Councils, cleaning contractors and campus operators need to sweep footways, squares and yards, often at night, without a driver on each machine. They need a driverless, battery-electric street sweeper on four wheels, with no cab. It works among pedestrians, in rain and dust, at -5 to 40 °C, for one shift per charge. It collects sand, leaves, paper, cups and drinks cans, and lays its own dust. An attendant must be able to empty it without lifting anything. The operators' own mechanics change worn parts.

The maker is a general fabrication shop with cutting, forming, machining, welding and coating. It has suppliers for castings, forgings, plastics, rubber, electronics and drive parts.

| Subject | Target or limit |
|---|---|
| Volume | 150 a year |
| Size, closed, with sweeping gear | 3,250 long, 1,800 wide, 2,000 mm high at most |
| Swept path | at least 1,400 mm |
| Empty mass | at most 750 kg |
| Payload | 150 kg of sweepings and 100 l of water |
| Usable room for sweepings | at least 120 l |
| Largest litter | drinks can, 66 mm across |
| Travel speed | at least 7 km/h |
| Slope, fully laden | climb short 12% ramps and park on them |
| Turning circle over everything | at most 8 m |
| Sweeping time | 5 h per charge, 48 V system |
| Discharge edge | at least 450 mm above ground |
| Kerb blow on one front wheel | 5 kN, no lasting damage |
| Site connections | half-inch water hose; 48 V charger, two poles and pilot, up to 80 A |
| Safety | stop at the machine and by radio; openings to ISO 13857 |
| Recovery | a hook point at the front |

## Design

## What a full machine weighs on its wheels

At the limits the laden machine is 750 + 150 + 100 = 1,000 kg. I put 3.0 kN on each rear wheel and 2.0 kN on each front one. A 12% ramp asks 1,177 N, plus about 196 N of rolling drag. The other hard cases are the 5 kN kerb blow and a full bin being tipped.

## Moving litter to one small mouth

Air power decides the pick-up, because the fan is the largest load on the battery.

| Choice | Taken | Rejected, and why |
|---|---|---|
| Pick-up | four side brushes feed a mouth about 450 mm wide | a 1,400 mm mouth with the same 26 mm gap at 33 m/s needs 1.2 m³/s, over 2.5 times the air and power |
| Drive | one 3 kW transaxle, 21:1 | two direct hub motors must each give 155 N·m at the wheel, with two controllers and two brakes |
| Emptying | bin tips about a low rear pivot | a high lift must raise about 215 kg through the room of tank, duct and fan; 450 mm doesn't need it |
| Skin | vacuum-formed ASA | 15 laminated panels mean 2,250 hand lay-ups a year |

The front brushes are 464 mm across and stand 568 mm off centre, so they span 1,600 mm. Two 360 mm brushes behind them carry the litter inward. A hinged flap leaves 26 mm at the road. For a can it swings up and opens the mouth's full 75 mm.

At 0.45 m³/s the duct's 137 mm bore gives 31 m/s. I estimate 2.55 kPa of losses and 1.7 kW at the fan shaft. The fan sits behind the filter, so debris never reaches its blades.

Each lift's pin runs in a 40 mm slot. Run out, it leaves the brush or mouth lying on the road by its own weight, with no pressure sensor.

## Frame, axles and the kerb

Two 60 × 40 × 3 rails in S355 stand 400 mm apart. With 9 kN spread over the 1,510 mm wheelbase, each carries 4,500 × 1.51 / 8 = 850 N·m. That is about 120 MPa at the 14 mm bolt holes, and 240 MPa in a 2 g bump; fatigue at the welds there is still to be worked out.

Double wishbones guide the front wheels. In a head-on blow the wheel's load line lies 27 mm outside the stub axle's 25 mm shoulder: 5,000 × 27 = 135 N·m, or 88 MPa. Two 6 mm bulkheads and two 4 mm webs form a closed box just inboard of the pivots. I estimate 110 MPa there, still to be tested.

At the rear, two trailing arms and two coil-over dampers carry the transaxle. At every wishbone and trailing-arm pivot an M10 bolt clamps a ground sleeve, and only renewable bushes turn on it.

## What each drive must give

| Drive | Needed | Available |
|---|---|---|
| Traction | 1,373 N × 0.225 m = 309 N·m | 430 N·m peak, 200 rated |
| Parking | 1,177 N | 32 × 21 / 0.225 = 2,990 N |
| Steering rack, full lock | 100 / 0.060 + 100 / 0.117 = 2.5 kN | 2.4 kN rated, 4.0 peak |
| Front brush lift | 20 kg × 9.81 × 0.35 / 0.179 = 384 N | 1,500 N |
| Bin tipping | 215 kg × 9.81 × 0.41 / 0.308 = 2.8 kN | 4.5 kN |
| Fan | 1.7 kW estimated; to be measured | 1.8 kW, only 6% more |
| Each brush | to be measured | 12 N·m, 52 N at a front brush's edge |

The 100 N·m per steered wheel is an estimate. Rated traction alone holds about 7%, so 12% is for short ramps.

## Stacking bin, water and battery

The 16 kWh battery lies between the axles, with the water tank above it. The bin stands behind them and the fan above its front. This fills the height but keeps the footprint short.

Sweeping takes about 2.8 kW: 0.9 × 16 / 2.8 = 5.1 h. Four 0.08 l/min nozzles empty 100 l in 5.2 h; whether that lays the dust is to be tested.

The bin holds 135 l up to the inlet's lip. A level sensor 28 mm lower ends the run at about 127 l, so nothing falls back down the duct. The bin tips 50° through the open tailgate. Its front swings onto two foam seals, which join it to duct and fan without couplings.

## Making 150 a year

| Pieces | Material | Process |
|---|---|---|
| Rails; cross beams, arms | S355; S235 tube | sawn, drilled, welded |
| Bulkheads, hangers, lugs, mouth | S235 | laser, bent where needed, welded |
| Wishbones, knuckles | S355 | laser, knuckles also bent, welded |
| Hubs, pivot inner sleeves, lift pins | C45 | turned; sleeves ground |
| Cage | S235 tube | bent or sawn, welded |
| Bin | stainless 304 | laser, bent, welded |
| Fan casing, electrical box | aluminium 5052 | laser, bent, welded |
| Tailgate frame | aluminium 6063 | bent or sawn tube, welded |
| Large panels | ASA, 4 mm | vacuum formed, routed |
| Sensor housings | ASA, 3 mm | injection moulded |
| Water tank | HDPE | rotationally moulded |
| Skirts | EPDM | die cut |

Formed panels need draft and generous radii, and their holes are cut afterwards. Rubber pads between skin and steel take up forming scatter and growth in the sun. Most small housings repeat two or three times per machine, which makes moulds worthwhile.

Bought parts include wheels, brakes, dampers, transaxle, steering rack, brushes, actuators, impeller, battery, drives and sensors.

## Leads across moving joints

All 47 cables leave the electrical box through its back wall, so its lid stays free. Brush cables follow their arms. The bin's leads cross along its pivot axis, so tipping only twists them. Front brake hoses follow the upper wishbones and make a slack turn over the kingpins.

## Assembly and service

Frame and running gear come first, then duct, mouth and brushes, bin, battery and cage. Tank, electrical box and fan follow, and the skin goes on last.

Four of the six motor drives and the low-voltage fuses lie under two covers behind the front hatch. The main fuse box is reached past the bar between the covers. The filter lifts out through the bin's top. The fan's 396 mm flange passes the roof opening's 410 mm clear length, once the unit is raised out of its casing and moved 28 mm back.

## Check against the brief

| Target | Result |
|---|---|
| Volume | processes chosen for it; shop hours and cost still to be worked out |
| Size | met: 2,950 long with brushes raised, 1,600 wide, 1,815 high with suspension extended |
| Swept path | 1,600 over the brushes; about 1,510 if bristles settle 5 mm, but with a gap on each side of the mouth (see below); to be tested |
| Empty mass | estimated at 600 to 660 kg; to be weighed |
| Payload, room | sweepings: 150 kg met, about 127 l if they lie level, which is to be tested; the water tank holds 103 l brimful, and how much of that its float valve lets in is to be tested |
| Can | 75 mm opening; pick-up to be tested |
| Speed | met: 8 km/h |
| Slope | met by calculation: climbing while both rear wheels grip, parking even if only one does, from a friction of 0.43 |
| Turning circle | met: about 7.2 m |
| Sweeping time | 5.1 h calculated; to be tested |
| Discharge edge | met at the chute's lip: 510 mm, and about 460 with the rear springs fully compressed; the open dump door hangs lower behind it, to about 410 mm, where a 450 mm container would strike it, so it must be held higher |
| Kerb blow | head-on: to be tested; sideways at the tyre's foot: missed, as 5,000 × 225 = 1,125 N·m would bend the 25 mm stub axle; it must grow to 35 mm as far as the outer bearing, which has to stay inside the wheel's 60 mm bore; that brings the stress to 267 MPa in S355, and bearings, hub, knuckle, ball joints and wishbones have to be worked out for the same blow |
| Site connections | fitted: half-inch hose coupling, 80 A socket with two poles and pilot; heating of socket and 80 A fuse over a full charge at 40 °C is to be worked out |
| Stops, openings | radio stop met; stop at the machine met by four buttons, two at the rear and two at the front; fan outlet met: 18 mm slots stand 250 mm from the blades, where 120 is asked; with the bin tipped the fan's inlet port is open, so the tailgate switch cuts the fan's torque, and its run-down is to be tested |
| Rain, temperature | rain and 40 °C to be tested; -5 °C missed: the water freezes, and LiFePO4 cells mustn't be charged below 0 °C, so battery and water system need heaters |
| Recovery | eye fitted under the bumper; its strength is to be worked out for at least the 1,373 N of a 12% ramp |

These weak spots stay open:
- With the flap up, air at the mouth falls to about 13 m/s. If cans then stay behind, the fan must move more air.
- Settled 5 mm, the tilted middle brushes miss a strip about 70 mm wide on each side of the mouth. They must move inward or tilt less.
- The tipped chute ends only just behind the rear contact edge, so the machine must draw forward from its heap. It can't while the open tailgate cuts traction or the heap presses that edge, so the chute must reach further out.
- The contact edge is at the rear only; the front relies on lidars, the radio stop and two stop buttons. These sit about 945 mm up on the front panel's shoulders: with buttons at the rear only, anyone at the front would have to walk round a moving machine to stop it. The lidars' fields must still be matched to the laden stopping distance downhill.
- The parking brake acts through a differential, so one wheel on ice would weaken it. The transaxle therefore has a differential lock that closes with the brake, and both must be released before towing, for which a hand release has yet to be specified. Nose down, with the centre of mass an estimated 0.7 m up, each rear wheel keeps 3,000 - 1,177 × 0.7 / 1.51 / 2 = 2,730 N, so one that grips then holds the ramp from a friction of 1,177 / 2,730 = 0.43.
- The electrical box has no spare cable entry.
- An attendant must open the tailgate, and unlock the dump door by hand part way through tipping. With up to 150 kg of sweepings behind it, the door needs latches that the tipping itself opens; how tightly they seal has to be tested.

## Changes not yet in the model

The thicker stub axle, the door latches and the other changes named above aren't yet in the model that follows. Each of them holds up its release.

design.py (build123d, millimetres) builds the pieces and their assembly, and ends with product, the parts list, where each made piece names the folder of its shop programs. Its other words: bodies: what moves as one, the first standing still; joins: how the copies of a body hold; joints: a tree, each at 0 in the pose drawn; stops: copies that meet at the end of a range; loops: pins that close a linkage; rolls: how it runs on the floor; springs: their two ends; cables: drawn only; order: each copy with the way it comes from, and how far; show: about six seconds of the product at work; along: threaded on before the wire is fixed; slings: cloth or cord fast to two bodies; carries: the load of its use; yearly: how many are made in a year; spec: the ratings, loads, sizes and flows of such a product; drives: what moves each axis; tools: tool points with their payload. Part 1 of 7:

FILE: design.py
"""Driverless street sweeper: x runs rearward from the front axle, the left side is -y."""
from contextlib import contextmanager
from functools import cache
from math import acos, asin, atan2, cos, degrees, dist, hypot, radians, sin, sqrt, tan

from build123d import *


UP = (Align.CENTER, Align.CENTER, Align.MIN)
DOWN = (Align.CENTER, Align.CENTER, Align.MAX)
X, Y, Z = Vector(1, 0, 0), Vector(0, 1, 0), Vector(0, 0, 1)
SIDES = (-1, 1)  # left, right
CLEAR = {3: 3.4, 4: 4.5, 5: 5.5, 6: 6.6, 8: 9, 10: 11, 12: 13.5, 14: 15.5, 16: 17.5}  # clearance holes, ISO 273 medium
PITCH = {3: 0.5, 4: 0.7, 5: 0.8, 6: 1, 8: 1.25, 10: 1.5, 12: 1.75, 14: 2, 16: 2, 20: 2.5}

# ---- Wheels
WHEELBASE, TRACK = 1510, 910
TYRE_D, TYRE_W = 450, 130
AXLE_Z = TYRE_D / 2

# ---- Skin. A curve is a start, a heading and steps: a straight (length) or an arc (radius, degrees; + turns left).
WALL, GAP, FOOT, FLAT_FOOT = 4, 4, 6, 0.8
CROWN = [150, (2600, -4), (120, -26), 70, (90, -38)]  # half the canopy's section, from its middle; a straight skirt follows
SPINE_START, SPINE_HEADING = (-538, 570), 82
SPINE = [(270, -40), 800, (1500, -7), 240, (780, -30), 300, (4000, -3), 330, (160, -68), 470, (800, -24), 430]  # the canopy's centre line, nose to tail
NOSE_SEAM_Z = 890
SIDE_Y, SIDE_Z, SIDE_R = 505, 1250, 16000  # the upper sides: widest place and tumblehome
SIDE_FOOT = [(-600, 602), (-365, 602), (400, 850), (1380, 1015), (1640, 950), (1890, 786), (2200, 786)]  # their lower edge, behind the flanks
FLANK_Y, BULGE_Y, BULGE_H = 508, 528, 140  # the flank below its crease, and where it has swelled out above it
CREASE_START, CREASE_HEADING, CREASE = (-500, 320), 7.3, [1475, (900, 26), 1200]
WAIST_START, WAIST_HEADING, WAIST_TILT = (-328, 648), 19, 15
WAIST = [(9850, -10), (450, -42), 455, (120, -57)]
SILL_Z, CHIN_Z = 243, 406
ARCHES = [(10, 228, 260), (WHEELBASE + 10, 216, 274)]  # x, z, radius
FLARE_Y, FLARE = 541, [28, (30, 44), 60]
LIP, LIP_H = [155, (1800, -5), (235, -75), 60], 32  # the bumper's plan at the waist
CHIN, CHIN_BACK, CHIN_DROP = [202, (1800, -5), (185, -75), 60], 104, 275  # and at its foot
LIP_LENGTH = 229  # from the bumper's tip to the seams with the flanks, which forming needs
POCKET_W, POCKET_X, POCKET_Z = 450, -329.5, 752  # the sensor pocket in the nose
LAMP_X, LAMP_Y, LAMP_Z, LAMP_D = -472, 335, 680, 96
HATCH_AT, HATCH = 570, (432, 496, 55)  # along the slope; length, width, corner
SIDE_HATCH_AT, SIDE_HATCH = (648, 696), (406, 304, 40)
FLAP_AT, FLAP = (1722, 770), (204, 204, 45)
FAN_HATCH_AT, FAN_HATCH = (1223, 0), (416, 460, 55)  # the fan lifts out through the roof
DOOR_W, DOOR_Z, DOOR_R, DOOR_GAP = 660, (497, 1480), 50, 4.5  # tailgate
SEAM = 2.5  # round each hatch


def walk(start, heading, steps, inset=0):
    """Stations (point, heading) at the ends of a curve's steps, inset to its right."""
    p, out = Vector(*start), []
    for step in [0, *steps]:
        way = X.rotate(Axis.Z, heading)
        if isinstance(step, tuple):
            arm = Z.cross(way) * step[0] * (1 if step[1] > 0 else -1)
            p, heading = p + arm - arm.rotate(Axis.Z, step[1]), heading + step[1]
        else:
            p = p + way * step
        out.append((p + X.rotate(Axis.Z, heading - 90) * inset, heading))
    return out


def curve(start, heading, steps, inset=0):
    """The lines and arcs of such a curve."""
    at = walk(start, heading, steps, inset)
    return [Edge.make_tangent_arc(a, X.rotate(Axis.Z, h), b) if isinstance(step, tuple) else Edge.make_line(a, b) for step, (a, h), (b, _) in zip(steps, at, at[1:])]


def across(half, inset=0):
    """A curve that is symmetric about the y axis, from the steps of its right half."""
    end, heading = walk((0, 0), 0, half)[-1]
    return curve((-end.X, end.Y), -heading, [*half[:0:-1], 2 * half[0], *half[1:]], inset)


def closed(edges, *corners):
    """A face bounded by the edges, and by straight lines from their end through the corners back to their start."""
    points = [edges[-1] @ 1, *map(Vector, corners), edges[0] @ 0]
    return Face(Wire([*edges, *(Edge.make_line(a, b) for a, b in zip(points, points[1:]))]))


def side_view(station):
    """The plane square to a curve in the side view: its x runs across the machine, its y is the curve's left."""
    p, heading = station
    return Plane((p.X, 0, p.Y), x_dir=Y, z_dir=X.rotate(Axis.Y, -heading))


def along(face, station, step):
    """A section carried from a station of the side view through one step."""
    plane = side_view(station)
    if not isinstance(step, tuple):
        return Solid.extrude(plane * face, plane.z_dir * step)
    turn = 1 if step[1] > 0 else -1
    return Solid.revolve(plane * face, abs(step[1]), Axis(plane.origin + plane.y_dir * step[0] * turn, Y * -turn))


def swept(edges, depth, station, steps):
    """The body under a section, down to a depth, along some steps of the side view."""
    section = closed(edges, ((edges[-1] @ 1).X, -depth), ((edges[0] @ 0).X, -depth))
    parts = [along(section, here, step) for here, step in zip(walk(*station, steps), steps)]
    return parts[0].fuse(*parts[1:]).clean() if parts[1:] else parts[0]


def shadow(edges, plane, move=lambda p: p):
    """Edges as they are seen along a plane's normal, in that plane's coordinates."""
    flat = lambda p: Vector(*tuple(plane.to_local_coords(move(p)))[:2])
    return [Edge.make_line(flat(e @ 0), flat(e @ 1)) if e.geom_type == GeomType.LINE else Edge.make_spline([flat(e @ (k / 8)) for k in range(9)]) for e in edges]


def panel(frame, body, outline, holes=(), foot=0):
    """A formed sheet between body(0) and body(WALL), routed along the frame's z to an outline and drilled at (place, d) or (place, d, reach); in the frame's coordinates."""
    with BuildPart() as sheet:
        extrude(outline, amount=2500, both=True)
        add(frame.to_local_coords(body(0)), mode=Mode.INTERSECT)
        add(frame.to_local_coords(body(WALL)), mode=Mode.SUBTRACT)
        if foot:  # its lowest corners are cut flat, to stand on the router's table
            split(bisect_by=Plane.XY.offset(sheet.solids().sort_by(Axis.Z)[-1].bounding_box().min.Z + foot), keep=Keep.TOP)
        if holes:
            add([holes_at(Plane(frame.location.inverse() * place).offset(reach), [(0, 0)], d, 2 * reach)[0] for place, d, reach, *_ in ((*h, 10) for h in holes)], mode=Mode.SUBTRACT)
    return sheet.part


def window(size, at=(0, 0), grow=0):
    with BuildSketch() as shape:
        with Locations(at):
            RectangleRounded(size[0] + 2 * grow, size[1] + 2 * grow, size[2] + grow)
    return shape.sketch


def bent(points, radius):
    """The curve through corner points, with every corner rounded: (start, heading, steps)."""
    headings = [degrees(atan2(b[1] - a[1], b[0] - a[0])) for a, b in zip(points, points[1:])]
    turns = [(b - a + 180) % 360 - 180 for a, b in zip(headings, headings[1:])]
    cuts = [0, *(radius * tan(radians(abs(turn)) / 2) for turn in turns), 0]
    steps = []
    for k, (a, b) in enumerate(zip(points, points[1:])):
        steps += [dist(a, b) - cuts[k] - cuts[k + 1], *[(radius, turn) for turn in turns[k:k + 1]]]
    return points[0], headings[0], steps


def band(start, heading, steps, t):
    """The section of a sheet t thick whose middle follows a curve."""
    one, other = curve(start, heading, steps, t / 2), curve(start, heading, steps, -t / 2)
    return Face(Wire([*one, *other, Edge.make_line(one[0] @ 0, other[0] @ 0), Edge.make_line(one[-1] @ 1, other[-1] @ 1)]))


def folded(points, t, r=None):
    """The section of a sheet that is folded at the corners of its middle line, with inside radius r."""
    return band(*bent(points, (r or t) + t / 2), t)


def at(origin, z=Z, x=None):
    """A place: where a piece's origin goes, and the ways its z and x point."""
    z = Vector(z).normalized()
    return Plane(origin, x_dir=x or (X if abs(z.X) < 0.9 else Y).cross(z).cross(-z), z_dir=z).location


def spot(place, x=0, y=0, z=0):
    return (place * Pos(x, y, z)).position


def way(place, direction=Z):
    return spot(place, *direction) - place.position


def holes_at(plane, points, d, depth=None):
    """Holes along a plane's normal: right through, or from the plane down to a depth."""
    return [Solid.make_cylinder(d / 2, depth or 6000, Plane(plane.location * Pos(*tuple(p)[:2], -(depth or 3000)))) for p in points]


def turned(profile):
    """A solid of revolution about z, from its (radius, z) corners."""
    with BuildPart() as part:
        with BuildSketch(Plane.XZ):
            Polygon(*profile, align=None)
        revolve(axis=Axis.Z)
    return part.part


def plate(t, outline, corner=0, holes=(), windows=()):
    """A flat piece on z = 0: an outline with rounded corners, holes (x, y, d) and windows (x, y, length, width, corner)."""
    with BuildPart() as part:
        with BuildSketch() as shape:
            Polygon(*outline, align=None)
            if corner:
                fillet(shape.vertices(), corner)
            for x, y, d in holes:
                with Locations((x, y)):
                    Circle(d / 2, mode=Mode.SUBTRACT)
            for x, y, length, width, r in windows:
                with Locations((x, y)):
                    RectangleRounded(length, width, r, mode=Mode.SUBTRACT)
        extrude(amount=t, dir=Z)
    return part.part


def oblong(length, width):
    return [(a * length / 2, b * width / 2) for a, b in ((-1, -1), (1, -1), (1, 1), (-1, 1))]


def both_sides(half):
    """An outline that is symmetric about its y axis, from the corners of one half."""
    return [*half, *[(-x, y) for x, y in half[::-1]]]


def around(radius, count, first=0):
    return [(radius * cos(radians(first + 360 * k / count)), radius * sin(radians(first + 360 * k / count))) for k in range(count)]


def box_section(w, h, wall):
    with BuildSketch() as section:
        RectangleRounded(w, h, 1.5 * wall)
        RectangleRounded(w - 2 * wall, h - 2 * wall, wall / 2, mode=Mode.SUBTRACT)
    return section.sketch


def tube(section, length, down=(), sideways=(), mitre=0, one_wall=()):
    """Box tube from x = 0, w along y and h along z, with holes (x, d) down through it and sideways, and (x, d, face) in one wall; its far end may be mitred."""
    with BuildPart() as part:
        extrude(Plane.YZ * box_section(*section), amount=length + 30, dir=X)
        split(bisect_by=Plane((length, 0, 0), z_dir=X.rotate(Axis.Z, -mitre)), keep=Keep.BOTTOM)
        for plane, holes in ((Plane.XY, down), (Plane.XZ, sideways)):
            for x, d in holes:
                add(holes_at(plane, [(x, 0)], d), mode=Mode.SUBTRACT)
        for x, d, face in one_wall:
            with Locations(at((x, 0, 0), face)):
                Cylinder(d / 2, max(section), align=UP, mode=Mode.SUBTRACT)
    return part.part


def lug(t, base, height, shift, hole, radius):
    """A welded-on ear: its foot lies on the x axis, its hole stands at (shift, height); t about z = 0."""
    eye, ends = Vector(shift, height), []
    for s in (1, -1):
        foot = Vector(s * base / 2, min(6, height - radius))
        ends.append((foot, eye + (foot - eye).normalized().rotate(Axis.Z, s * degrees(acos(radius / (foot - eye).length))) * radius))
    (right, a), (left, b) = ends
    with BuildPart() as part:
        with BuildSketch(Plane.XY.offset(-t / 2)):
            add(closed([Edge.make_tangent_arc(a, a - right, b)], left, (left.X, 0), (right.X, 0), right))
            with Locations(eye):
                Circle(hole / 2, mode=Mode.SUBTRACT)
        extrude(amount=t, dir=Z)
    return part.part


# ================================================================ Standard parts
# The nuts of through bolts are self-locking. Screws in tapped holes, rivet nuts and clinch nuts go in with medium threadlocker.

HEX = {5: (8, 3.5, 4.7, 6.2), 6: (10, 4, 5.2, 7), 8: (13, 5.3, 6.8, 9.2), 10: (16, 6.4, 8.4, 11.4), 12: (18, 7.5, 10.8, 14.4), 14: (21, 8.8, 12.8, 17), 16: (24, 10, 14.8, 19.6)}  # across flats, bolt head, nut, nut with its insert
CAP = {3: (5.5, 2.5), 4: (7, 3), 5: (8.5, 4), 6: (10, 5), 8: (13, 6)}  # head, key
CLIP = {10: (8, 16, 1)}  # DIN 6799 by pin: groove, outside, thickness


def make_bolt(d, length):
    with BuildPart() as bolt:
        with BuildSketch():
            RegularPolygon(HEX[d][0] / 2, 6, major_radius=False)
        extrude(amount=HEX[d][1])
        Cylinder(d / 2, length, align=DOWN)
    return bolt.part


def make_screw(d, length):
    with BuildPart() as screw:
        Cylinder(CAP[d][0] / 2, d, align=UP)
        Cylinder(d / 2, length, align=DOWN)
        with BuildSketch(Plane.XY.offset(d)):
            RegularPolygon(CAP[d][1] / 2, 6, major_radius=False)
        extrude(amount=-0.55 * d, mode=Mode.SUBTRACT)
    return screw.part


def make_nut(d, insert=True, height=None):
    with BuildPart() as nut:
        with BuildSketch():
            RegularPolygon(HEX[d][0] / 2, 6, major_radius=False)
        extrude(amount=height or HEX[d][2])
        if insert:
            Cylinder(0.45 * HEX[d][0], HEX[d][3], align=UP)
        add(holes_at(Plane.XY, [(0, 0)], d), mode=Mode.SUBTRACT)
    return nut.part


def ring(bore, outside, height, z=0):
    return turned([(bore / 2, z), (outside / 2, z), (outside / 2, z + height), (bore / 2, z + height)])


RIVET_HOLE, RIVET_HEAD, RIVET_L, RIVET_THREAD = 9, 1.5, 14, 6.5  # blind rivet nut M6
CLINCH = {5: (6.4, 8.7, 2), 6: (8.7, 11, 4)}  # hole, body, its height
TAPE_T, TAPE_GAP = 6, CLINCH[6][2]  # foam tape, free and squeezed


def make_rivet_nut():
    # the collar that setting folds behind the wall is left off
    r, neck = RIVET_HOLE / 2, RIVET_THREAD - RIVET_L
    return turned([(3.6, RIVET_HEAD), (6.5, RIVET_HEAD), (6.5, 0), (r, 0), (r, -RIVET_L), (3, -RIVET_L), (3, neck), (3.6, neck)])


def clinch_nut(d):
    hole, body, height = CLINCH[d]
    return turned([(d / 2, -0.9), (hole / 2, -0.9), (hole / 2, 0), (body / 2, 0), (body / 2, height), (d / 2, height)])


def make_clinch_nut():
    return clinch_nut(6)


def make_small_clinch_nut():
    return clinch_nut(5)


def tape_frame(length, width):
    """Foam tape 12 wide round an opening, drawn free."""
    return plate(TAPE_T, oblong(length + 24, width + 24), 3, windows=[(0, 0, length, width, 2)])


def make_clip(pin):
    groove, outside, t = CLIP[pin]
    with BuildPart() as clip:
        add(ring(groove, outside, t))
        Box(outside, 0.85 * groove, 3 * t, align=(Align.MIN, Align.CENTER, Align.CENTER), mode=Mode.SUBTRACT)
    return clip.part


def pin_profile(d, grip):
    """A headed pivot pin: the head bears on z = 0, the groove for its E-clip lies just past the grip."""
    r, (groove, _, t) = d / 2 - 0.025, CLIP[d]
    top = -grip - 0.3
    end = top - t - 4
    return [(0, 4), (d / 2 + 2.5, 4), (d / 2 + 3, 3.5), (d / 2 + 3, 0), (r, 0), (r, top), (groove / 2, top), (groove / 2, top - t - 0.1), (r, top - t - 0.1), (r, end + 1), (r - 1, end), (0, end)]


# ================================================================ Skin: vacuum-formed ASA, each panel drawn along its own z

STATIONS = walk(SPINE_START, SPINE_HEADING, SPINE)
SLOPE_SEAM, TAIL_SEAM = side_view(STATIONS[4]), side_view(walk(*STATIONS[8], [(SPINE[8][0], -40)])[-1])
FRONT = Plane((0, 0, 0), x_dir=Z, z_dir=-X)
SLOPE = Plane(side_view(STATIONS[1]).origin, x_dir=side_view(STATIONS[1]).z_dir, z_dir=side_view(STATIONS[1]).y_dir)
ROOF = Plane.XY
TAIL = Plane((0, 0, 0), x_dir=-Z, z_dir=X)
LEFT, RIGHT = Plane((0, 0, 0), x_dir=X, z_dir=-Y), Plane((0, 0, 0), x_dir=-X, z_dir=Y)
WAIST_PLANE = Plane((WAIST_START[0], 0, WAIST_START[1]), x_dir=X.rotate(Axis.Y, -WAIST_TILT), z_dir=-Z.rotate(Axis.Y, -WAIST_TILT))  # z points down
TAIL_X = STATIONS[-1][0].X


def crown(wall):
    return across([*CROWN, 58], wall)


@cache
def canopy(wall, first, last):
    """The body under the canopy's outer face (wall 0) or inner face, through some steps of the spine."""
    parts = []
    for k in range(first, last + 1):
        edges = crown(wall)
        floor = -158 if k == 8 else -230 - wall
        parts.append(along(closed(edges, ((edges[-1] @ 1).X, floor), ((edges[0] @ 0).X, floor)), STATIONS[k], SPINE[k]))
    return parts[0].fuse(*parts[1:]).clean() if parts[1:] else parts[0]


def side_y(z, wall=0):
    return SIDE_Y - SIDE_R + sqrt((SIDE_R - wall) ** 2 - (z - SIDE_Z) ** 2)


@cache
def between_sides(wall):
    with BuildPart() as room:
        with BuildSketch(Plane.YZ.offset(-800)):
            with BuildLine():
                arcs = [ThreePointArc(*[(s * side_y(z, wall), z) for z in (300, SIDE_Z, 1900)]) for s in SIDES]
                for end in (0, 1):
                    Line(arcs[0] @ end, arcs[1] @ end)
            make_face()
        extrude(amount=3200)
    return room.part


def skirt_line(k, wall):
    """Points along a step of the spine at which the canopy's right skirt meets the side's face."""
    (skirt, heading), step, points = walk((0, 0), 0, CROWN)[-1], SPINE[k], []
    for f in (0, 0.25, 0.5, 0.75, 1):
        part, depth = [(step[0], step[1] * f) if isinstance(step, tuple) else step * f], 140
        for _ in range(4):
            p = walk(*STATIONS[k], part, depth)[-1][0]
            depth = -skirt.Y - (side_y(p.Y, wall) - skirt.X) * tan(radians(heading))
        points.append(Vector(p.X, side_y(p.Y, wall), p.Y))
    return points


def between(one, other):
    """The face between two runs of edges."""
    return Face(Wire([*one, *other, Edge.make_line(one[0] @ 0, other[0] @ 0), Edge.make_line(one[-1] @ 1, other[-1] @ 1)]))


def canopy_outline(frame, steps, front, rear):
    """A canopy panel as seen along its frame: between two seams, and just inside the upper sides."""
    lines = [[frame.to_local_coords(p) for p in skirt_line(k, WALL + 1.5)] for k in steps]
    lines = [[lines[0][0] - X * 400, lines[0][0]], *lines, [lines[-1][-1], lines[-1][-1] + X * 400]]
    with BuildSketch() as outline:
        add(between(*[[Edge.make_spline([(p.X, s * p.Y) for p in line]) for line in lines] for s in SIDES]))
        add(between(front, rear), mode=Mode.INTERSECT)
    return outline.sketch


def cut_out(outline, *windows):
    with BuildSketch() as rest:
        add(outline)
        add(windows, mode=Mode.SUBTRACT)
    return rest.sketch


def on_crown(station, run, y=0):
    """A place on the canopy's flat middle: x runs across, z points out, -y downhill."""
    plane = side_view(STATIONS[station]).offset(run)
    return at(plane.origin + Y * y, plane.y_dir, -Y)


def on_shoulder(station, run, s):
    """A place on the flat of a shoulder: z points out, -y downhill."""
    plane, ((a, heading), (b, _)) = side_view(STATIONS[station]).offset(run), walk((0, 0), 0, CROWN)[3:5]
    middle, normal = (a + b) / 2, Y.rotate(Axis.Z, heading)
    return at(plane.origin + Y * s * middle.X + plane.y_dir * middle.Y, Y * s * normal.X + plane.y_dir * normal.Y, plane.z_dir * -s)


# ---- Where the fittings sit. A hinge has its door toward -y, a lock its striker toward +x.
HINGE_STUDS, HINGE_STUD_Y, LOCK_REACH, LOCK_D = (-15, 15), 17, 42, 19.3
HINGE_L, HINGE_W, HINGE_H, HINGE_STUD_L, HINGE_OPEN = 56, 25, 6, 15, 110
HINGES_Y = (-120, 120)  # of the canopy's hinges and locks
PAINT = 0.07  # fittings sit on primer and paint
PAINTED = Pos(0, 0, PAINT)
BEDDING = PAINT + 0.1  # those of the fan hatch, round which the rain stands, are bedded in sealant as well
POD_SCREWS = [(-60, 12), (60, 12)]
STRIPS = [on_shoulder(1, 560, s) for s in SIDES]
PLINTH, PLINTH_SCREWS = (216, 88, WALL), [(-94, 0), (94, 0)]  # under the slope's camera
CAMERAS = [on_crown(3, 6), *(on_shoulder(5, 143, s) for s in SIDES)]
PODS = [on_shoulder(7, 212, s) for s in SIDES]
MARKER_AT, MARKER_TILT, ANTENNA = (57, 645), 12, on_crown(5, 85, 40)
FILL_POINT = at((1050, BULGE_Y, 800), Y, X)  # for a water hose, in the right flank
DRAIN_POINT = at((1050, FLANK_Y, 330), Y, X)  # the strainer, whose cap drains the tank
DOOR_RUN = (STATIONS[9][0].Y - DOOR_Z[1] + 2) / -sin(radians(STATIONS[9][1]))


def on_roof(station, x, y):
    return on_crown(station, (x - STATIONS[station][0].X) / cos(radians(STATIONS[station][1])), y)


HINGES = {
    "fan hatch": [on_roof(7, FAN_HATCH_AT[0] + (FAN_HATCH[0] - SEAM) / 2, y) for y in HINGES_Y],
    "front hatch": [on_crown(1, HATCH_AT + (HATCH[0] - SEAM) / 2, y) for y in HINGES_Y],
    "side hatch": [at((SIDE_HATCH_AT[0] - (SIDE_HATCH[0] - SEAM) / 2, -BULGE_Y, SIDE_HATCH_AT[1] + z), -Y, Z) for z in (-63, 63)],
    "flap": [at((FLAP_AT[0] - (FLAP[0] - SEAM) / 2, -FLANK_Y, FLAP_AT[1]), -Y, Z)],
    "tailgate": [on_crown(9, DOOR_RUN, y) * Rot(0, 0, 180) for y in HINGES_Y],
}
LOCKS = {
    "fan hatch": [on_roof(5, FAN_HATCH_AT[0] - FAN_HATCH[0] / 2 + LOCK_REACH, y) * Rot(0, 0, -90) for y in HINGES_Y],
    "front hatch": [on_crown(1, HATCH_AT - HATCH[0] / 2 + LOCK_REACH, y) * Rot(0, 0, -90) for y in HINGES_Y],
    "side hatch": [at((SIDE_HATCH_AT[0] + SIDE_HATCH[0] / 2 - LOCK_REACH, -BULGE_Y, SIDE_HATCH_AT[1]), -Y, X)],
    "flap": [at((FLAP_AT[0] + FLAP[0] / 2 - LOCK_REACH, -FLANK_Y, FLAP_AT[1]), -Y, X)],
    "tailgate": [at((TAIL_X, 0, DOOR_Z[0] + LOCK_REACH), X, -Z)],
}
STOP_BUTTONS = [on_shoulder(11, 24, s) for s in SIDES]  # on both rear corners
FRONT_STOPS = [on_shoulder(1, 360, s) for s in SIDES]  # and on both front ones
CONTACT_EDGE = at((TAIL_X + WALL, 0, 290), X, Y)
SONARS = [at((TAIL_X + WALL, y, 360), X, Y) for y in (-390, -130, 130, 390)]
TAIL_LAMPS = [at((TAIL_X + WALL, s * 400, 580), X, Z) for s in SIDES]


def frame_holes(door):
    return [(place * Pos(x, HINGE_STUD_Y), CLEAR[5]) for place in HINGES[door] for x in HINGE_STUDS]


def door_holes(door):
    return [(place * Pos(x, -HINGE_STUD_Y), CLEAR[5]) for place in HINGES[door] for x in HINGE_STUDS] + [(place, LOCK_D) for place in LOCKS[door]]


@cache
def nose_body(wall):
    front, flare = POCKET_X - 200, 200 * tan(radians(5))
    with BuildPart() as pocket:
        for x, grow in ((POCKET_X + wall, wall), (front, wall + flare)):
            with BuildSketch(FRONT.offset(-x)):
                with Locations((POCKET_Z + 150, 0)):
                    RectangleRounded(300 + 2 * grow, POCKET_W + 2 * grow, 20 + grow)
        loft()
        fillet(pocket.faces().sort_by(Axis.X)[-1].edges(), 8 + wall)
    with BuildPart() as body:
        add(canopy(wall, 0, 1))
        add(pocket.part, mode=Mode.SUBTRACT)
        fillet([e for e in body.edges(Select.NEW)], 12 - wall)
    return body.part


NOSE_SCREWS = [(y, POCKET_Z + 45) for y in (-185, -70, 70, 185)]  # the inner two hold the sensor housing too
NOSE_FOOT_Z = 585
LAMPS = [at((POCKET_X + WALL, s * LAMP_Y, LAMP_Z), -X, Y) for s in SIDES]


def nose_seam(gap):
    start = side_view(STATIONS[1])
    return shadow([start * e for e in crown(0)], SLOPE, lambda p: p + start.z_dir * ((NOSE_SEAM_Z - p.Z) / start.z_dir.Z + gap))


def nose_outline():
    start, radius = side_view(STATIONS[0]), SPINE[0][0]
    centre = start.origin - start.y_dir * radius

    def raised(p):
        """The foot rises a little toward the skirts."""
        r = hypot(p.X - centre.X, p.Z - centre.Z)
        return centre + (p - centre).rotate(Axis.Y, SPINE_HEADING - degrees(acos((NOSE_FOOT_Z + (radius - r) / 4 - centre.Z) / r)))

    rim = [canopy(0, 0, 1).find_intersection_points(Axis((-1000, LAMP_Y + y, LAMP_Z + z), X))[0][0] for y, z in around(LAMP_D / 2 + 6, 24)]
    lamps = [Face(Wire([Edge.make_spline([(p.X, s * p.Y) for p in map(SLOPE.to_local_coords, rim)], periodic=True)])) for s in SIDES]
    return cut_out(canopy_outline(SLOPE, (0, 1), shadow([start * e for e in crown(0)], SLOPE, raised), nose_seam(-1)), *lamps)


def make_nose():
    holes = [(at((POCKET_X, y, z), X), CLEAR[6]) for y, z in NOSE_SCREWS] + [(at((POCKET_X, 0, POCKET_Z + 45), X), 25)]  # the large one for the sensor's cable
    return panel(SLOPE, nose_body, nose_outline(), holes, FOOT)


def slope_body(wall):
    return canopy(wall, 1, 4)


def slope_outline():
    head = shadow([SLOPE_SEAM.offset(-GAP / 2) * e for e in crown(0)], SLOPE)
    return cut_out(canopy_outline(SLOPE, range(1, 5), nose_seam(1), head), window(HATCH, (HATCH_AT, 0)))


def make_slope():
    return panel(SLOPE, slope_body, slope_outline(), [*frame_holes("front hatch"), *[(place, 10) for place in STRIPS], *[(place, 22.5) for place in FRONT_STOPS], (CAMERAS[0] * Pos(0, 14), 16), *[(CAMERAS[0] * Pos(x, y), CLEAR[5]) for x, y in PLINTH_SCREWS]], FOOT)


def front_hatch_outline():
    return window(HATCH, (HATCH_AT, 0), -SEAM)


def make_front_hatch():
    return panel(SLOPE, slope_body, front_hatch_outline(), door_holes("front hatch"), FLAT_FOOT)


def roof_body(wall):
    return canopy(wall, 3, 8)


def roof_outline():
    ends = [shadow([seam * e for e in crown(WALL)], ROOF) for seam in (SLOPE_SEAM.offset(GAP / 2), TAIL_SEAM.offset(-0.5))]
    return cut_out(canopy_outline(ROOF, range(3, 9), *ends), window(FAN_HATCH, FAN_HATCH_AT))


def make_roof():
    holes = [(pod * Pos(x, y), CLEAR[6]) for pod in PODS for x, y in POD_SCREWS] + [(place * Pos(0, 14), d) for places, d in ((PODS, 25), (CAMERAS[1:], 16)) for place in places] + [(ANTENNA, 16)]
    return panel(ROOF, roof_body, roof_outline(), holes + frame_holes("fan hatch"), FOOT)


def fan_hatch_outline():
    return window(FAN_HATCH, FAN_HATCH_AT, -SEAM)


def make_fan_hatch():
    return panel(ROOF, roof_body, fan_hatch_outline(), door_holes("fan hatch"), FLAT_FOOT)


def tail_body(wall):
    return canopy(wall, 8, 11)


DOOR_AT, DOOR = (-sum(DOOR_Z) / 2, 0), (DOOR_Z[1] - DOOR_Z[0], DOOR_W, DOOR_R)
TAIL_FOOT_Z = 464


def tail_outline():
    top = shadow([TAIL_SEAM.offset(0.5) * e for e in crown(WALL)], TAIL)
    foot = Edge.make_line((-TAIL_FOOT_Z, (top[0] @ 0).Y), (-TAIL_FOOT_Z, (top[-1] @ 1).Y))
    return cut_out(canopy_outline(TAIL, range(8, 12), top, [foot]), window(DOOR, DOOR_AT))


def make_tail():
    return panel(TAIL, tail_body, tail_outline(), [*frame_holes("tailgate"), *[(place, 22.5) for place in STOP_BUTTONS], *[(lamp * Pos(0, 0, -45), 16, 100) for lamp in TAIL_LAMPS]], FOOT)


def tailgate_outline():
    with BuildSketch() as outline:
        add(window(DOOR, DOOR_AT, -DOOR_GAP))
        with Locations(*[(-1240 - 30 * k, s * 185) for k in range(6) for s in SIDES]):
            SlotOverall(170, 14, rotation=90, mode=Mode.SUBTRACT)  # the fan's air leaves here
    return outline.sketch


def make_tailgate():
    return panel(TAIL, tail_body, tailgate_outline(), door_holes("tailgate"), FLAT_FOOT)


def side_outline():
    """An upper side ends where the canopy's skirt meets it."""
    top = [Edge.make_spline([(p.X, p.Z) for p in skirt_line(k, WALL)]) for k in range(len(SPINE))]
    return cut_out(closed(top), closed(curve(*bent(SIDE_FOOT, 50)), (SIDE_FOOT[-1][0], 0), (SIDE_FOOT[0][0], 0)))


@cache
def make_left_side():
    return panel(LEFT, between_sides, side_outline(), foot=FLAT_FOOT)


def mirrored(part, plane=Plane.YZ):
    with BuildPart() as other:
        add(part.mirror(plane))
    return other.part


def make_right_side():
    return mirrored(make_left_side())


@cache
def flank_body(wall):
    """The left flank: a plain face that swells out above the crease, with a flare round each wheel arch."""
    rise = BULGE_Y - FLANK_Y
    radius = (BULGE_H**2 + rise**2) / (2 * rise)
    foot = BULGE_H - sqrt((radius - wall) ** 2 - (radius - wall - rise) ** 2)
    top = Vector(wall - BULGE_Y, BULGE_H)
    section = closed([Edge.make_tangent_arc(top, -Y, (wall - FLANK_Y, foot))], (wall - FLANK_Y, -900), (wall - 440, -900), (wall - 440, 800), (top.X, 800))
    parts = [along(section, station, step) for station, step in zip(walk(CREASE_START, CREASE_HEADING, CREASE), CREASE)]
    for x, z, r in ARCHES:
        lip = curve((r - 20, -FLARE_Y), 0, FLARE, -wall)
        parts.append(Solid.revolve(closed(lip, (r - 20, (lip[-1] @ 1).Y)), 360, Axis.Y).rotate(Axis.Y, 90).translate((x, 0, z)))
    return parts[0].fuse(*parts[1:]).clean()


def flank_outline():
    waist = curve(WAIST_START, WAIST_HEADING, WAIST)
    chin_x = WAIST_START[0] + (WAIST_START[1] - CHIN_Z) * tan(radians(WAIST_TILT))
    with BuildSketch() as outline:
        add(closed(waist, ((waist[-1] @ 1).X - 10, SILL_Z), (0, SILL_Z), (0, CHIN_Z), (chin_x, CHIN_Z)))
        for x, z, r in ARCHES:
            with Locations((x, z)):
                Circle(r, mode=Mode.SUBTRACT)
    return outline.sketch


def left_flank_outline():
    return cut_out(flank_outline(), window(SIDE_HATCH, SIDE_HATCH_AT), window(FLAP, FLAP_AT))


MARKER_HOLE = (at((MARKER_AT[0], -BULGE_Y, MARKER_AT[1]), -Y), 10)


def make_left_flank():
    return panel(LEFT, flank_body, left_flank_outline(), [*frame_holes("side hatch"), *frame_holes("flap"), MARKER_HOLE])


def right_flank_outline():
    """Seen from the left, with the strainer's opening."""
    with BuildSketch() as outline:
        add(flank_outline())
        with Locations((DRAIN_POINT.position.X, DRAIN_POINT.position.Z)):
            Circle(STRAINER_D / 2 + 0.25, mode=Mode.SUBTRACT)
    return outline.sketch


def make_right_flank():
    return mirrored(panel(LEFT, flank_body, right_flank_outline(), [MARKER_HOLE, (Pos(0, -2 * BULGE_Y, 0) * FILL_POINT, 22.5)]))  # without hatches


def side_hatch_outline():
    return window(SIDE_HATCH, SIDE_HATCH_AT, -SEAM)


def make_side_hatch():
    return panel(LEFT, flank_body, side_hatch_outline(), door_holes("side hatch"), FLAT_FOOT)


def flap_outline():
    return window(FLAP, FLAP_AT, -SEAM)


def make_flap():
    return panel(LEFT, flank_body, flap_outline(), door_holes("flap"))


def plan(steps, back, drop, inset):
    """A face in the bumper's plan, set back from its tip and dropped below the waist."""
    edges = across(steps, inset)
    face = closed(edges, ((edges[-1] @ 1).X, -400), ((edges[0] @ 0).X, -400))
    return WAIST_PLANE * (Pos(back - LIP_LENGTH, 0, drop) * Rot(0, 0, 90) * face)


@cache
def bumper_body(wall):
    lean = wall * 0.1  # the raked front needs a little more inset for the same wall
    rows = plan(LIP, 0, -LIP_H, wall - 1), plan(LIP, 0, LIP_H - 2 * lean, wall + 1), plan(CHIN, CHIN_BACK + lean, CHIN_DROP, wall + 1)
    with BuildPart() as body:
        add(Solid.make_loft([face.outer_wire() for face in rows], ruled=True))
        split(bisect_by=Plane.XY.offset(CHIN_Z + wall), keep=Keep.TOP)
        rim = body.edges().group_by(Axis.Z)[0]
        fillet([e for e in rim if WAIST_PLANE.to_local_coords(e @ 0.5).X < 60], 16 - wall)
    return body.part


CHIN_SPACER = (8.4, 23, WALL)  # it takes the bolt's force through the plastic
CHIN_X, CHIN_BOLTS = -345, [(-370, y) for y in (-250, -18, 18, 250)]  # the bumper's bottom flange: its rear edge, its bolts


def chin_edge():
    """The inner edge of the bottom flange, as (start, heading, steps)."""
    x = WAIST_PLANE.to_local_coords(Vector(CHIN_X, 0, CHIN_Z)).X
    return bent([(15, 430), (x, 430), (x, -430), (15, -430)], 30)


def make_bumper():
    outline = cut_out(window((400, 1200, 1), (-201, 0)), closed(curve(*chin_edge())))
    with BuildPart() as bumper:
        add(panel(WAIST_PLANE, bumper_body, outline, [(at((x, y, CHIN_Z), -Z), CHIN_SPACER[1] + 1) for x, y in CHIN_BOLTS]))
        split(bisect_by=Plane.XY, keep=Keep.TOP)
    return bumper.part


VALANCE_R, VALANCE_Y = 60, 497


VALANCE_START, VALANCE_RUN = walk(WAIST_START, WAIST_HEADING, WAIST[:2])[-1], [*WAIST[2:], 480]


def valance_crown(wall):
    """The rear bumper follows the flanks' rear edge; its inner face lies on the tail."""
    proud = TAIL_X + WALL - walk(WAIST_START, WAIST_HEADING, WAIST)[-1][0].X
    return [Pos(0, proud) * e for e in across([FLANK_Y - VALANCE_R, (VALANCE_R, -75), 50], wall)]


@cache
def valance_body(wall):
    return swept(valance_crown(wall), 110 + wall, VALANCE_START, VALANCE_RUN)


def valance_outline():
    half = [(DOOR_Z[0] - 8, DOOR_W / 2 + 8), (680, DOOR_W / 2 + 8), (746, 420), (764, 460), (772, VALANCE_Y), (SILL_Z, VALANCE_Y)]
    with BuildSketch() as outline:
        Polygon(*[(-z, y) for z, y in half], *[(-z, -y) for z, y in half[::-1]], align=None)
        fillet([v for v in outline.vertices() if abs(v.X + half[0][0]) < 1], DOOR_R)
    return outline.sketch


def make_valance():
    return panel(TAIL, valance_body, valance_outline(), [(place, 19) for place in SONARS] + [(place, 10) for place in (*TAIL_LAMPS, CONTACT_EDGE)], FOOT)


SIDE_TRIM = [(0, -11), (3, -11), (4, 0), (-7, 9), (-19, 9), (-19, 0.5), (0, 0.5)]  # out from the panel's face, up from its edge
FRONT_TRIM = [(-0.8, -26), (3, -26), (8, -6), (-3, 11), (-12, 11), (-12, 0.5), (0, 0.5)]
SIDE_TRIM_RUN = [WAIST[0], (WAIST[1][0], -30)]
FRONT_TRIM_RUN = [*LIP[:-1], 26]


@cache
def make_left_trim():
    with BuildPart() as trim:
        section = Face(Wire.make_polygon([(-BULGE_Y - out, up) for out, up in SIDE_TRIM]))
        add([along(section, station, step) for station, step in zip(walk(WAIST_START, WAIST_HEADING, SIDE_TRIM_RUN), SIDE_TRIM_RUN)])
    return trim.part


def make_right_trim():
    return mirrored(make_left_trim(), Plane.XZ)


def make_front_trim():
    with BuildPart() as trim:
        path = Wire(across(FRONT_TRIM_RUN))
        with BuildSketch(Plane(path @ 0, x_dir=Z.cross(path % 0), z_dir=path % 0)):
            Polygon(*FRONT_TRIM, align=None)
        sweep(path=path)
    return trim.part


FRONT_TRIM_AT = WAIST_PLANE.location * Pos(-LIP_LENGTH, 0, 0) * Rot(0, 0, 90) * Rot(0, 180, 0)


# ================================================================ Frame: one steel weldment

RAIL, RAIL_Y, RAIL_X, RAIL_Z = (40, 60, 3), 200, (-350, 2040), 440
MEMBER_HALF = 300
RAIL_FOOT, RAIL_TOP = RAIL_Z - RAIL[1] / 2, RAIL_Z + RAIL[1] / 2
BEAM, BEAM_HALF, BEAM_Z = (60, 40, 3), 440, RAIL_TOP + 20
DECK_Z = BEAM_Z + BEAM[1] / 2
HOOP_DEPTH = 110  # from the canopy's centre line in to the cage
BEAMS_X = FRONT_X, POST_A_X, POST_B_X, MIDDLE_X, POST_C_X, REAR_X = -310, 400, 890, 1250, 1660, round(TAIL_X) - HOOP_DEPTH
FOOT_BOLTS_Y, BEAM_BRACKET_Y = (352, 382), 425
DUCT_BOLTS_X = (975, 1165)
VALANCE_BOLT_X = 2020
TUBE_SPACER_D = 14  # welded in and dressed flush where an M8 bolt clamps through a tube
SQUARE, ARM, AXLE_ARM = (40, 40, 2), (30, 40, 2), (30, 60, 3)
PLATE_T, PIVOT_HOLE, SLEEVE_D, BUSH_D, PLAY = 6, 10.5, 25, 18, 0.2
LONG_GAP, SHORT_GAP = 160, RAIL[0]  # between the plates of a long and of a short pivot
LIFT_GAP, LIFT_LUG_T, LIFT_HOLE, LIFT_PIN_H = 20.4, 4, 10.3, 22
DAMPER_GAP, DAMPER_L = 30, 260

# ---- Front axle
KINGPIN_Y, WISHBONE_Y, WISHBONE_RISE, WISHBONE_T = 365, 130, 85, 12
WISHBONE_L = KINGPIN_Y - WISHBONE_Y
BULKHEAD_X = (-110, -110 + LONG_GAP)  # their inner faces
WEB_T, WEB_Y, BULKHEAD_FOOT = 4, WISHBONE_Y - 19, AXLE_Z - WISHBONE_RISE - 26  # two webs close the bulkheads to a box, just inside the pivots
BUMP = 35
FRONT_SWING = round(degrees(asin(BUMP / WISHBONE_L)), 1)
FRONT_DAMPER_Y, DAMPER_LUG_H = 282, 24
FRONT_DAMPER_Z = AXLE_Z + WISHBONE_RISE + WISHBONE_T / 2 + DAMPER_LUG_H
BALL_BOLTS = [(x, WISHBONE_L - 42) for x in (-16, 16)]
KNUCKLE_T, KNUCKLE_W, KNUCKLE_HALF, KNUCKLE_IN, WEB_OUT = 10, 80, 57, 22, 49  # the last two: from the kingpin to the flanges' ends, and to the web's outer face
STEER_ARM, TIE_Z = (125, 18), AXLE_Z + 18  # the arm's end behind and inboard of the kingpin
RACK_X, RACK_HALF, RACK_TRAVEL = 125, 158, 73  # full lock is 41 degrees inside and 34 outside; arm and tie rod stay 26 degrees or more from a straight line
KNUCKLE_CORNER, FINGER_L, FINGER_TIP, STOP_REACH, STOP_ANGLE = 18, 44, 14, 67, 44  # a finger on the knuckle meets a post on the lower wishbone 3 degrees past full lock
RACK_BOLTS = [(y, TIE_Z + z) for y in (-50, 50) for z in (-34, 34)]
HUB_FACE, DISC_T, WHEEL_PCD, PILOT_D = 480, 5, 100, 60  # HUB_FACE: y of the flange; 4 x 100 wheel standard
CALIPER_Y, CALIPER_BOLTS = 420, [(-95, -22), (-95, 22)]

# ---- Rear axle
SWING = (WHEELBASE - 230, 285)
AXLE_BOLTS, CRUSH_D = (-40, 40), 16
REAR_SWING = round(degrees(asin(BUMP / (WHEELBASE - SWING[0]))), 1)
REAR_DAMPER_Y, REAR_DAMPER_FOOT, REAR_DAMPER_LEAN = 280, (WHEELBASE + 68, 212), 26
REAR_DAMPER_HEAD = (REAR_DAMPER_FOOT[0] + DAMPER_L * sin(radians(REAR_DAMPER_LEAN)), REAR_DAMPER_FOOT[1] + DAMPER_L * cos(radians(REAR_DAMPER_LEAN)))

# ---- Brush gear
PIVOT_Z, CARRIER_X, MOUTH_PIVOT = 225, -194, (380, 140)
HEAD_PLATE_Z, BAR_X, BAR_Z = 217, 22, 194.5  # in a brush's own frame, from the middle of its foot
CARRIER_L, FRONT_TILT, FRONT_BRUSH_Y = 355, -3, 568
CARRIER = Pos(CARRIER_X, 0, PIVOT_Z) * Rot(0, FRONT_TILT, 0) * Pos(-CARRIER_L, 0, -BAR_Z)
CARRIER_TIE_X, CARRIER_PIN = 215, (20, 42)  # the lift's pin: ahead of the tie's face, above its middle
MID_X, MID_Y, MID_TILT, MID_D = 455, 395, 10, 360
MID = Pos(MID_X, 0, MID_D / 2 * sin(radians(MID_TILT)) + 0.2) * Rot(0, MID_TILT, 0)
MID_PIVOT_Y, MID_ARM_Z, MID_LIFT_Y = 45, HEAD_PLATE_Z - SQUARE[1] / 2, 262
LIFT_IN, LIFT_UP, LIFT_DOWN = 170, 40, 20  # run in; stroke that raises a brush, and that sets it afloat
LIFT_L = LIFT_IN + LIFT_UP  # pin to pin, with new bristles just on the road
FLOAT = 2 * LIFT_DOWN  # a lift's pin hangs at one end of a slot this long. At work it stands in the middle, and what it carried lies on the road by its own weight
FRONT_LIFT_FOOT = spot(CARRIER, CARRIER_TIE_X - SQUARE[0] / 2 - CARRIER_PIN[0], 0, BAR_Z + CARRIER_PIN[1])
FRONT_LIFT_HEAD = Vector(FRONT_LIFT_FOOT.X + sqrt(LIFT_L**2 - (RAIL_TOP - LIFT_PIN_H - FRONT_LIFT_FOOT.Z) ** 2), 0, RAIL_TOP - LIFT_PIN_H)
MID_LIFT_Z = HEAD_PLATE_Z + PLATE_T + LIFT_PIN_H
EAR_SHIFT, EAR_REACH = 34, MID_LIFT_Y - RAIL_Y - RAIL[0] / 2
MOUTH_ANCHOR = MID * Pos(BAR_X + LONG_GAP / 2 + PLATE_T, 0, 358)
MOUTH_LIFT_HEAD, MOUTH_LIFT_FOOT = (spot(MOUTH_ANCHOR, EAR_REACH, 0, EAR_SHIFT - drop) for drop in (0, LIFT_L))

# ---- What the frame carries
BATTERY, BATTERY_Z = (370, 840, 276), 556
BATTERY_BOLTS = [(SIDE_HATCH_AT[0] + x, y) for x in (-160, 160) for y in (-295, 295)]
BIN_X, BIN_HALF, BIN_Z, BIN_T = (1310, 1985), 270, (583, 1230), 2
BIN_PIVOT, CHEEK_T = (REAR_X + 58, BEAM_Z), 8
CHEEK_Y = BIN_HALF + CHEEK_T / 2
TIP_Y, TIP_BASE, TIP_PIN = 303, (MIDDLE_X, DECK_Z + 35), (1790, 725)  # the tipping actuator stands on the right
PUMP_DECK_AT, PUMP_DECK_T = (250, 0, RAIL_TOP), 6
PUMP_UNITS = {"Brake actuator": ((-50, 0), (90, 300, 110), 6), "Water pump": ((55, -75), (80, 170, 85), 5), "Water valve": ((55, 105), (50, 90, 60), 5)}  # place, size, screws


def feet(place, size, d):
    """The two screws through a unit's base, beyond its ends."""
    return [(place[0], place[1] + s * (size[1] / 2 + d + 1)) for s in SIDES]


def make_frame_rail():
    x0, x1 = RAIL_X
    return tube(RAIL, x1 - x0, [(x - x0, TUBE_SPACER_D) for x in DUCT_BOLTS_X], [(VALANCE_BOLT_X - x0, RIVET_HOLE)])


def make_front_member():
    return tube(RAIL, 2 * MEMBER_HALF, [(MEMBER_HALF + y, TUBE_SPACER_D) for _, y in CHIN_BOLTS])


def make_cross_beam():
    """The middle hole vents the tube."""
    down = [(BEAM_HALF, CLEAR[8]), *[(BEAM_HALF + s * y, TUBE_SPACER_D) for s in SIDES for y in FOOT_BOLTS_Y]]
    return tube(BEAM, 2 * BEAM_HALF, down, one_wall=[(BEAM_HALF + s * BEAM_BRACKET_Y, RIVET_HOLE, Y) for s in SIDES])


def make_rail_spacer():
    return ring(CLEAR[8], TUBE_SPACER_D, RAIL[1])


def make_beam_spacer():
    return ring(CLEAR[8], TUBE_SPACER_D, BEAM[1])


def make_bulkhead():
    inside = RAIL_Y - RAIL[0] / 2
    half = [(WISHBONE_Y + 26, BULKHEAD_FOOT), (WISHBONE_Y + 26, 350), (inside, 390), (inside, RAIL_TOP - 2)]
    holes = [(s * WISHBONE_Y, AXLE_Z + z * WISHBONE_RISE, PIVOT_HOLE) for s in SIDES for z in SIDES] + [(y, z, CLEAR[10]) for y, z in RACK_BOLTS]
    return plate(PLATE_T, both_sides(half), 6, holes, [(0, 370, 170, 90, 25), (0, 162, 150, 40, 15)])


def make_bulkhead_web():
    """The right one, about x = 0. It leads braking and kerb blows from the pivots up into the rail, whose inner face it laps."""
    lap = RAIL_Y - RAIL[0] / 2 - WEB_T / 2
    with BuildPart() as web:
        extrude(Plane.YZ * folded([(WEB_Y, BULKHEAD_FOOT + 4), (WEB_Y, 332), (lap, RAIL_FOOT - 4), (lap, RAIL_TOP - 12)], WEB_T), amount=LONG_GAP / 2, both=True)
        add(holes_at(Plane.XZ, [(0, AXLE_Z)], 80), mode=Mode.SUBTRACT)  # for a spanner on the rack's bolts
    return web.part


def make_damper_bridge():
    top = FRONT_DAMPER_Z + DAMPER_L
    half = [(RAIL_Y - 60, top - 45), (RAIL_Y - 22, RAIL_TOP), (RAIL_Y + 22, RAIL_TOP), (RAIL_Y + 38, top - 19), (FRONT_DAMPER_Y + 24, top - 19), (FRONT_DAMPER_Y + 24, top + 24)]
    return plate(PLATE_T, both_sides(half), 5, [(s * FRONT_DAMPER_Y, top, PIVOT_HOLE) for s in SIDES])


def hanger(pivot_z):
    """It laps the rail's side and hangs down to a pivot."""
    half = [(24, -24), (45, RAIL_FOOT - pivot_z - 10), (45, RAIL_TOP - pivot_z - 14)]
    return plate(PLATE_T, both_sides(half), 8, [(0, 0, PIVOT_HOLE)])


def make_brush_hanger():
    return hanger(PIVOT_Z)


def make_axle_hanger():
    return hanger(SWING[1])


def make_mouth_hanger():
    return hanger(MOUTH_PIVOT[1])


def make_mid_bulkhead():
    inside = RAIL_Y - RAIL[0] / 2
    half = [(MID_PIVOT_Y + 26, MID_ARM_Z - 26), (MID_PIVOT_Y + 36, 320), (inside, 385), (inside, 445)]
    return plate(PLATE_T, both_sides(half), 6, [(s * MID_PIVOT_Y, MID_ARM_Z, PIVOT_HOLE) for s in SIDES], [(0, 285, 80, 100, 20)])


def make_lift_lug():
    return lug(LIFT_LUG_T, 32, LIFT_PIN_H, 0, LIFT_HOLE, 11)


def float_ear(base, pin, heading):
    """A welded-on ear: its foot lies on the x axis, and its slot runs from the pin's place along a heading; t about z = 0."""
    run, side = (X.rotate(Axis.Z, heading + turn) * 12 for turn in (0, 90))
    near, far = Vector(*pin), Vector(*pin) + run.normalized() * FLOAT
    corners = [far + run - side, far + run + side, near - run + side, near - run - side]
    with BuildPart() as ear:
        with BuildSketch(Plane.XY.offset(-LIFT_LUG_T / 2)) as outline:
            Polygon((-base / 2, 0), (base / 2, 0), *[(p.X, p.Y) for p in corners], align=None)
            fillet([v for v in outline.vertices() if v.Y > 1], 8)
            with Locations((near + far) / 2):
                SlotCenterToCenter(FLOAT, LIFT_HOLE, rotation=heading, mode=Mode.SUBTRACT)
        extrude(amount=LIFT_LUG_T, dir=Z)
    return ear.part


def make_mid_lift_ear():
    """For the middle brushes and the mouth."""
    return float_ear(46, (EAR_SHIFT, EAR_REACH), 0)


def make_carrier_ear():
    """Its x runs down the front face of the carrier's tie."""
    return float_ear(34, (-CARRIER_PIN[1], CARRIER_PIN[0]), (FRONT_LIFT_HEAD - FRONT_LIFT_FOOT).get_angle(way(CARRIER)))

def make_damper_lug():
    return lug(PLATE_T, 40, DAMPER_LUG_H, 0, PIVOT_HOLE, 15)


def make_rear_damper_ear():
    return lug(PLATE_T, 50, RAIL_TOP - REAR_DAMPER_HEAD[1], REAR_DAMPER_HEAD[0] - POST_C_X, PIVOT_HOLE, 15)


def make_battery_tray():
    t, a, b = 3, POST_A_X, POST_B_X
    low, high = DECK_Z + t / 2, BATTERY_Z - t / 2
    with BuildPart() as tray:
        extrude(Plane.XZ * folded([(a - 12, low), (a + 20, low), (a + 46, high), (b - 46, high), (b - 20, low), (b + 12, low)], t), amount=325, both=True)
        add(holes_at(Plane.XY, BATTERY_BOLTS, CLEAR[8]), mode=Mode.SUBTRACT)
        with BuildSketch(Plane.XY.offset(BATTERY_Z)):
            with Locations(*[((a + b) / 2, y) for y in (-190, 0, 190)]):
                RectangleRounded(260, 130, 25)
        extrude(amount=-t, mode=Mode.SUBTRACT)
    return tray.part


def make_bin_lug():
    return lug(PLATE_T, 34, BIN_PIVOT[0] - REAR_X - BEAM[0] / 2, 0, PIVOT_HOLE, 16)


def make_tipping_lug():
    return lug(PLATE_T, 50, TIP_BASE[1] - DECK_Z, 0, PIVOT_HOLE, 16)


def make_pump_deck():
    holes = [(x, y, d) for place, size, d in PUMP_UNITS.values() for x, y in feet(place, size, d)]
    return plate(PUMP_DECK_T, oblong(215, 2 * RAIL_Y + 10), 8, holes)


GUARD_Y, GUARD_W, GUARD_T, GUARD_Z = 416, 160, 1.5, DECK_Z - 8


def wheel_guard(length, drop):
    with BuildPart() as guard:
        extrude(Plane.XZ * folded([(0, 0), (length - GUARD_T / 2, 0), (length - GUARD_T / 2, -drop)], GUARD_T), amount=GUARD_W / 2, both=True)
    return guard.part


def make_front_guard():
    return wheel_guard(POST_A_X - FRONT_X - BEAM[0], 215)


def make_rear_guard():
    return wheel_guard(POST_C_X - MIDDLE_X - BEAM[0], 22)


def make_mud_guard():
    return wheel_guard(135, 245)


# ================================================================ Pivots
# An M10 bolt clamps a ground inner sleeve between two plates, and only the renewable bushes turn on that sleeve.


def sleeve_profile(gap):
    """The bore takes a bush at each end; it is reamed H7 right through after welding."""
    half, r = gap / 2 - 1 - PLAY, BUSH_D / 2
    end = [(r, half - 0.5), (r + 0.5, half), (SLEEVE_D / 2, half)]
    return [*end, *[(a, -b) for a, b in end[::-1]]]


def make_long_sleeve():
    return turned(sleeve_profile(LONG_GAP))


def make_short_sleeve():
    return turned(sleeve_profile(SHORT_GAP))


def make_bush():
    """Flanged plain bush 16 x 18 x 17."""
    return turned([(8, 1), (12, 1), (12, 0), (9, 0), (9, -15.2), (8.7, -16), (8, -16)])


INNER_D = 15.95


def inner_sleeve_profile(gap):
    end = [(CLEAR[10] / 2, gap / 2), (INNER_D / 2 - 0.3, gap / 2), (INNER_D / 2, gap / 2 - 0.3)]
    return [*end, *[(r, -z) for r, z in end[::-1]]]


def make_long_inner_sleeve():
    return turned(inner_sleeve_profile(LONG_GAP))


def make_short_inner_sleeve():
    return turned(inner_sleeve_profile(SHORT_GAP))


def make_damper_sleeve():
    return turned(inner_sleeve_profile(DAMPER_GAP))


LIFT_PIN = (10, LIFT_GAP + 2 * LIFT_LUG_T)  # diameter, grip


def make_lift_pin():
    return turned(pin_profile(*LIFT_PIN))


# ================================================================ Front axle


def make_wishbone():
    """y runs out from the pivot; the ball joint stands at x = 0."""
    a, b, root, tip = BULKHEAD_X[0] + 8, BULKHEAD_X[1] - 8, SLEEVE_D / 2, WISHBONE_L - 26
    with BuildPart() as arm:
        add(plate(WISHBONE_T, [(a, root), (b, root), (b, 60), (32, tip), (-32, tip), (a, 40)], 5, [(x, y, CLEAR[10]) for x, y in BALL_BOLTS]))
        with BuildSketch() as cut:
            Polygon((a + 30, 40), (b - 26, 40), (8, 125), (-22, 125), align=None)
            fillet(cut.vertices(), 10)
        extrude(amount=WISHBONE_T, mode=Mode.SUBTRACT)
    return arm.part


BALL_STUD = WISHBONE_RISE - KNUCKLE_HALF  # from the ball's centre to the knuckle


def make_ball_joint_housing():
    """The ball's centre is the origin, the stud points up, the tongue lies on the wishbone toward -y."""
    with BuildPart() as housing:
        with Locations((0, 0, -20)):
            Cylinder(21, 20 + WISHBONE_T / 2 + 6, align=UP)
        with BuildSketch(Plane.XY.offset(WISHBONE_T / 2)):
            Polygon((-20, 0), (-29, -35), (-29, -54), (29, -54), (29, -35), (20, 0), align=None)
        extrude(amount=6)
        Sphere(14.05, mode=Mode.SUBTRACT)
        with Locations((0, 0, 5)):
            Cone(10, 13.5, 7, align=UP, mode=Mode.SUBTRACT)
        add(holes_at(Plane.XY, [(x, y - WISHBONE_L) for x, y in BALL_BOLTS], CLEAR[10]), mode=Mode.SUBTRACT)
    return housing.part
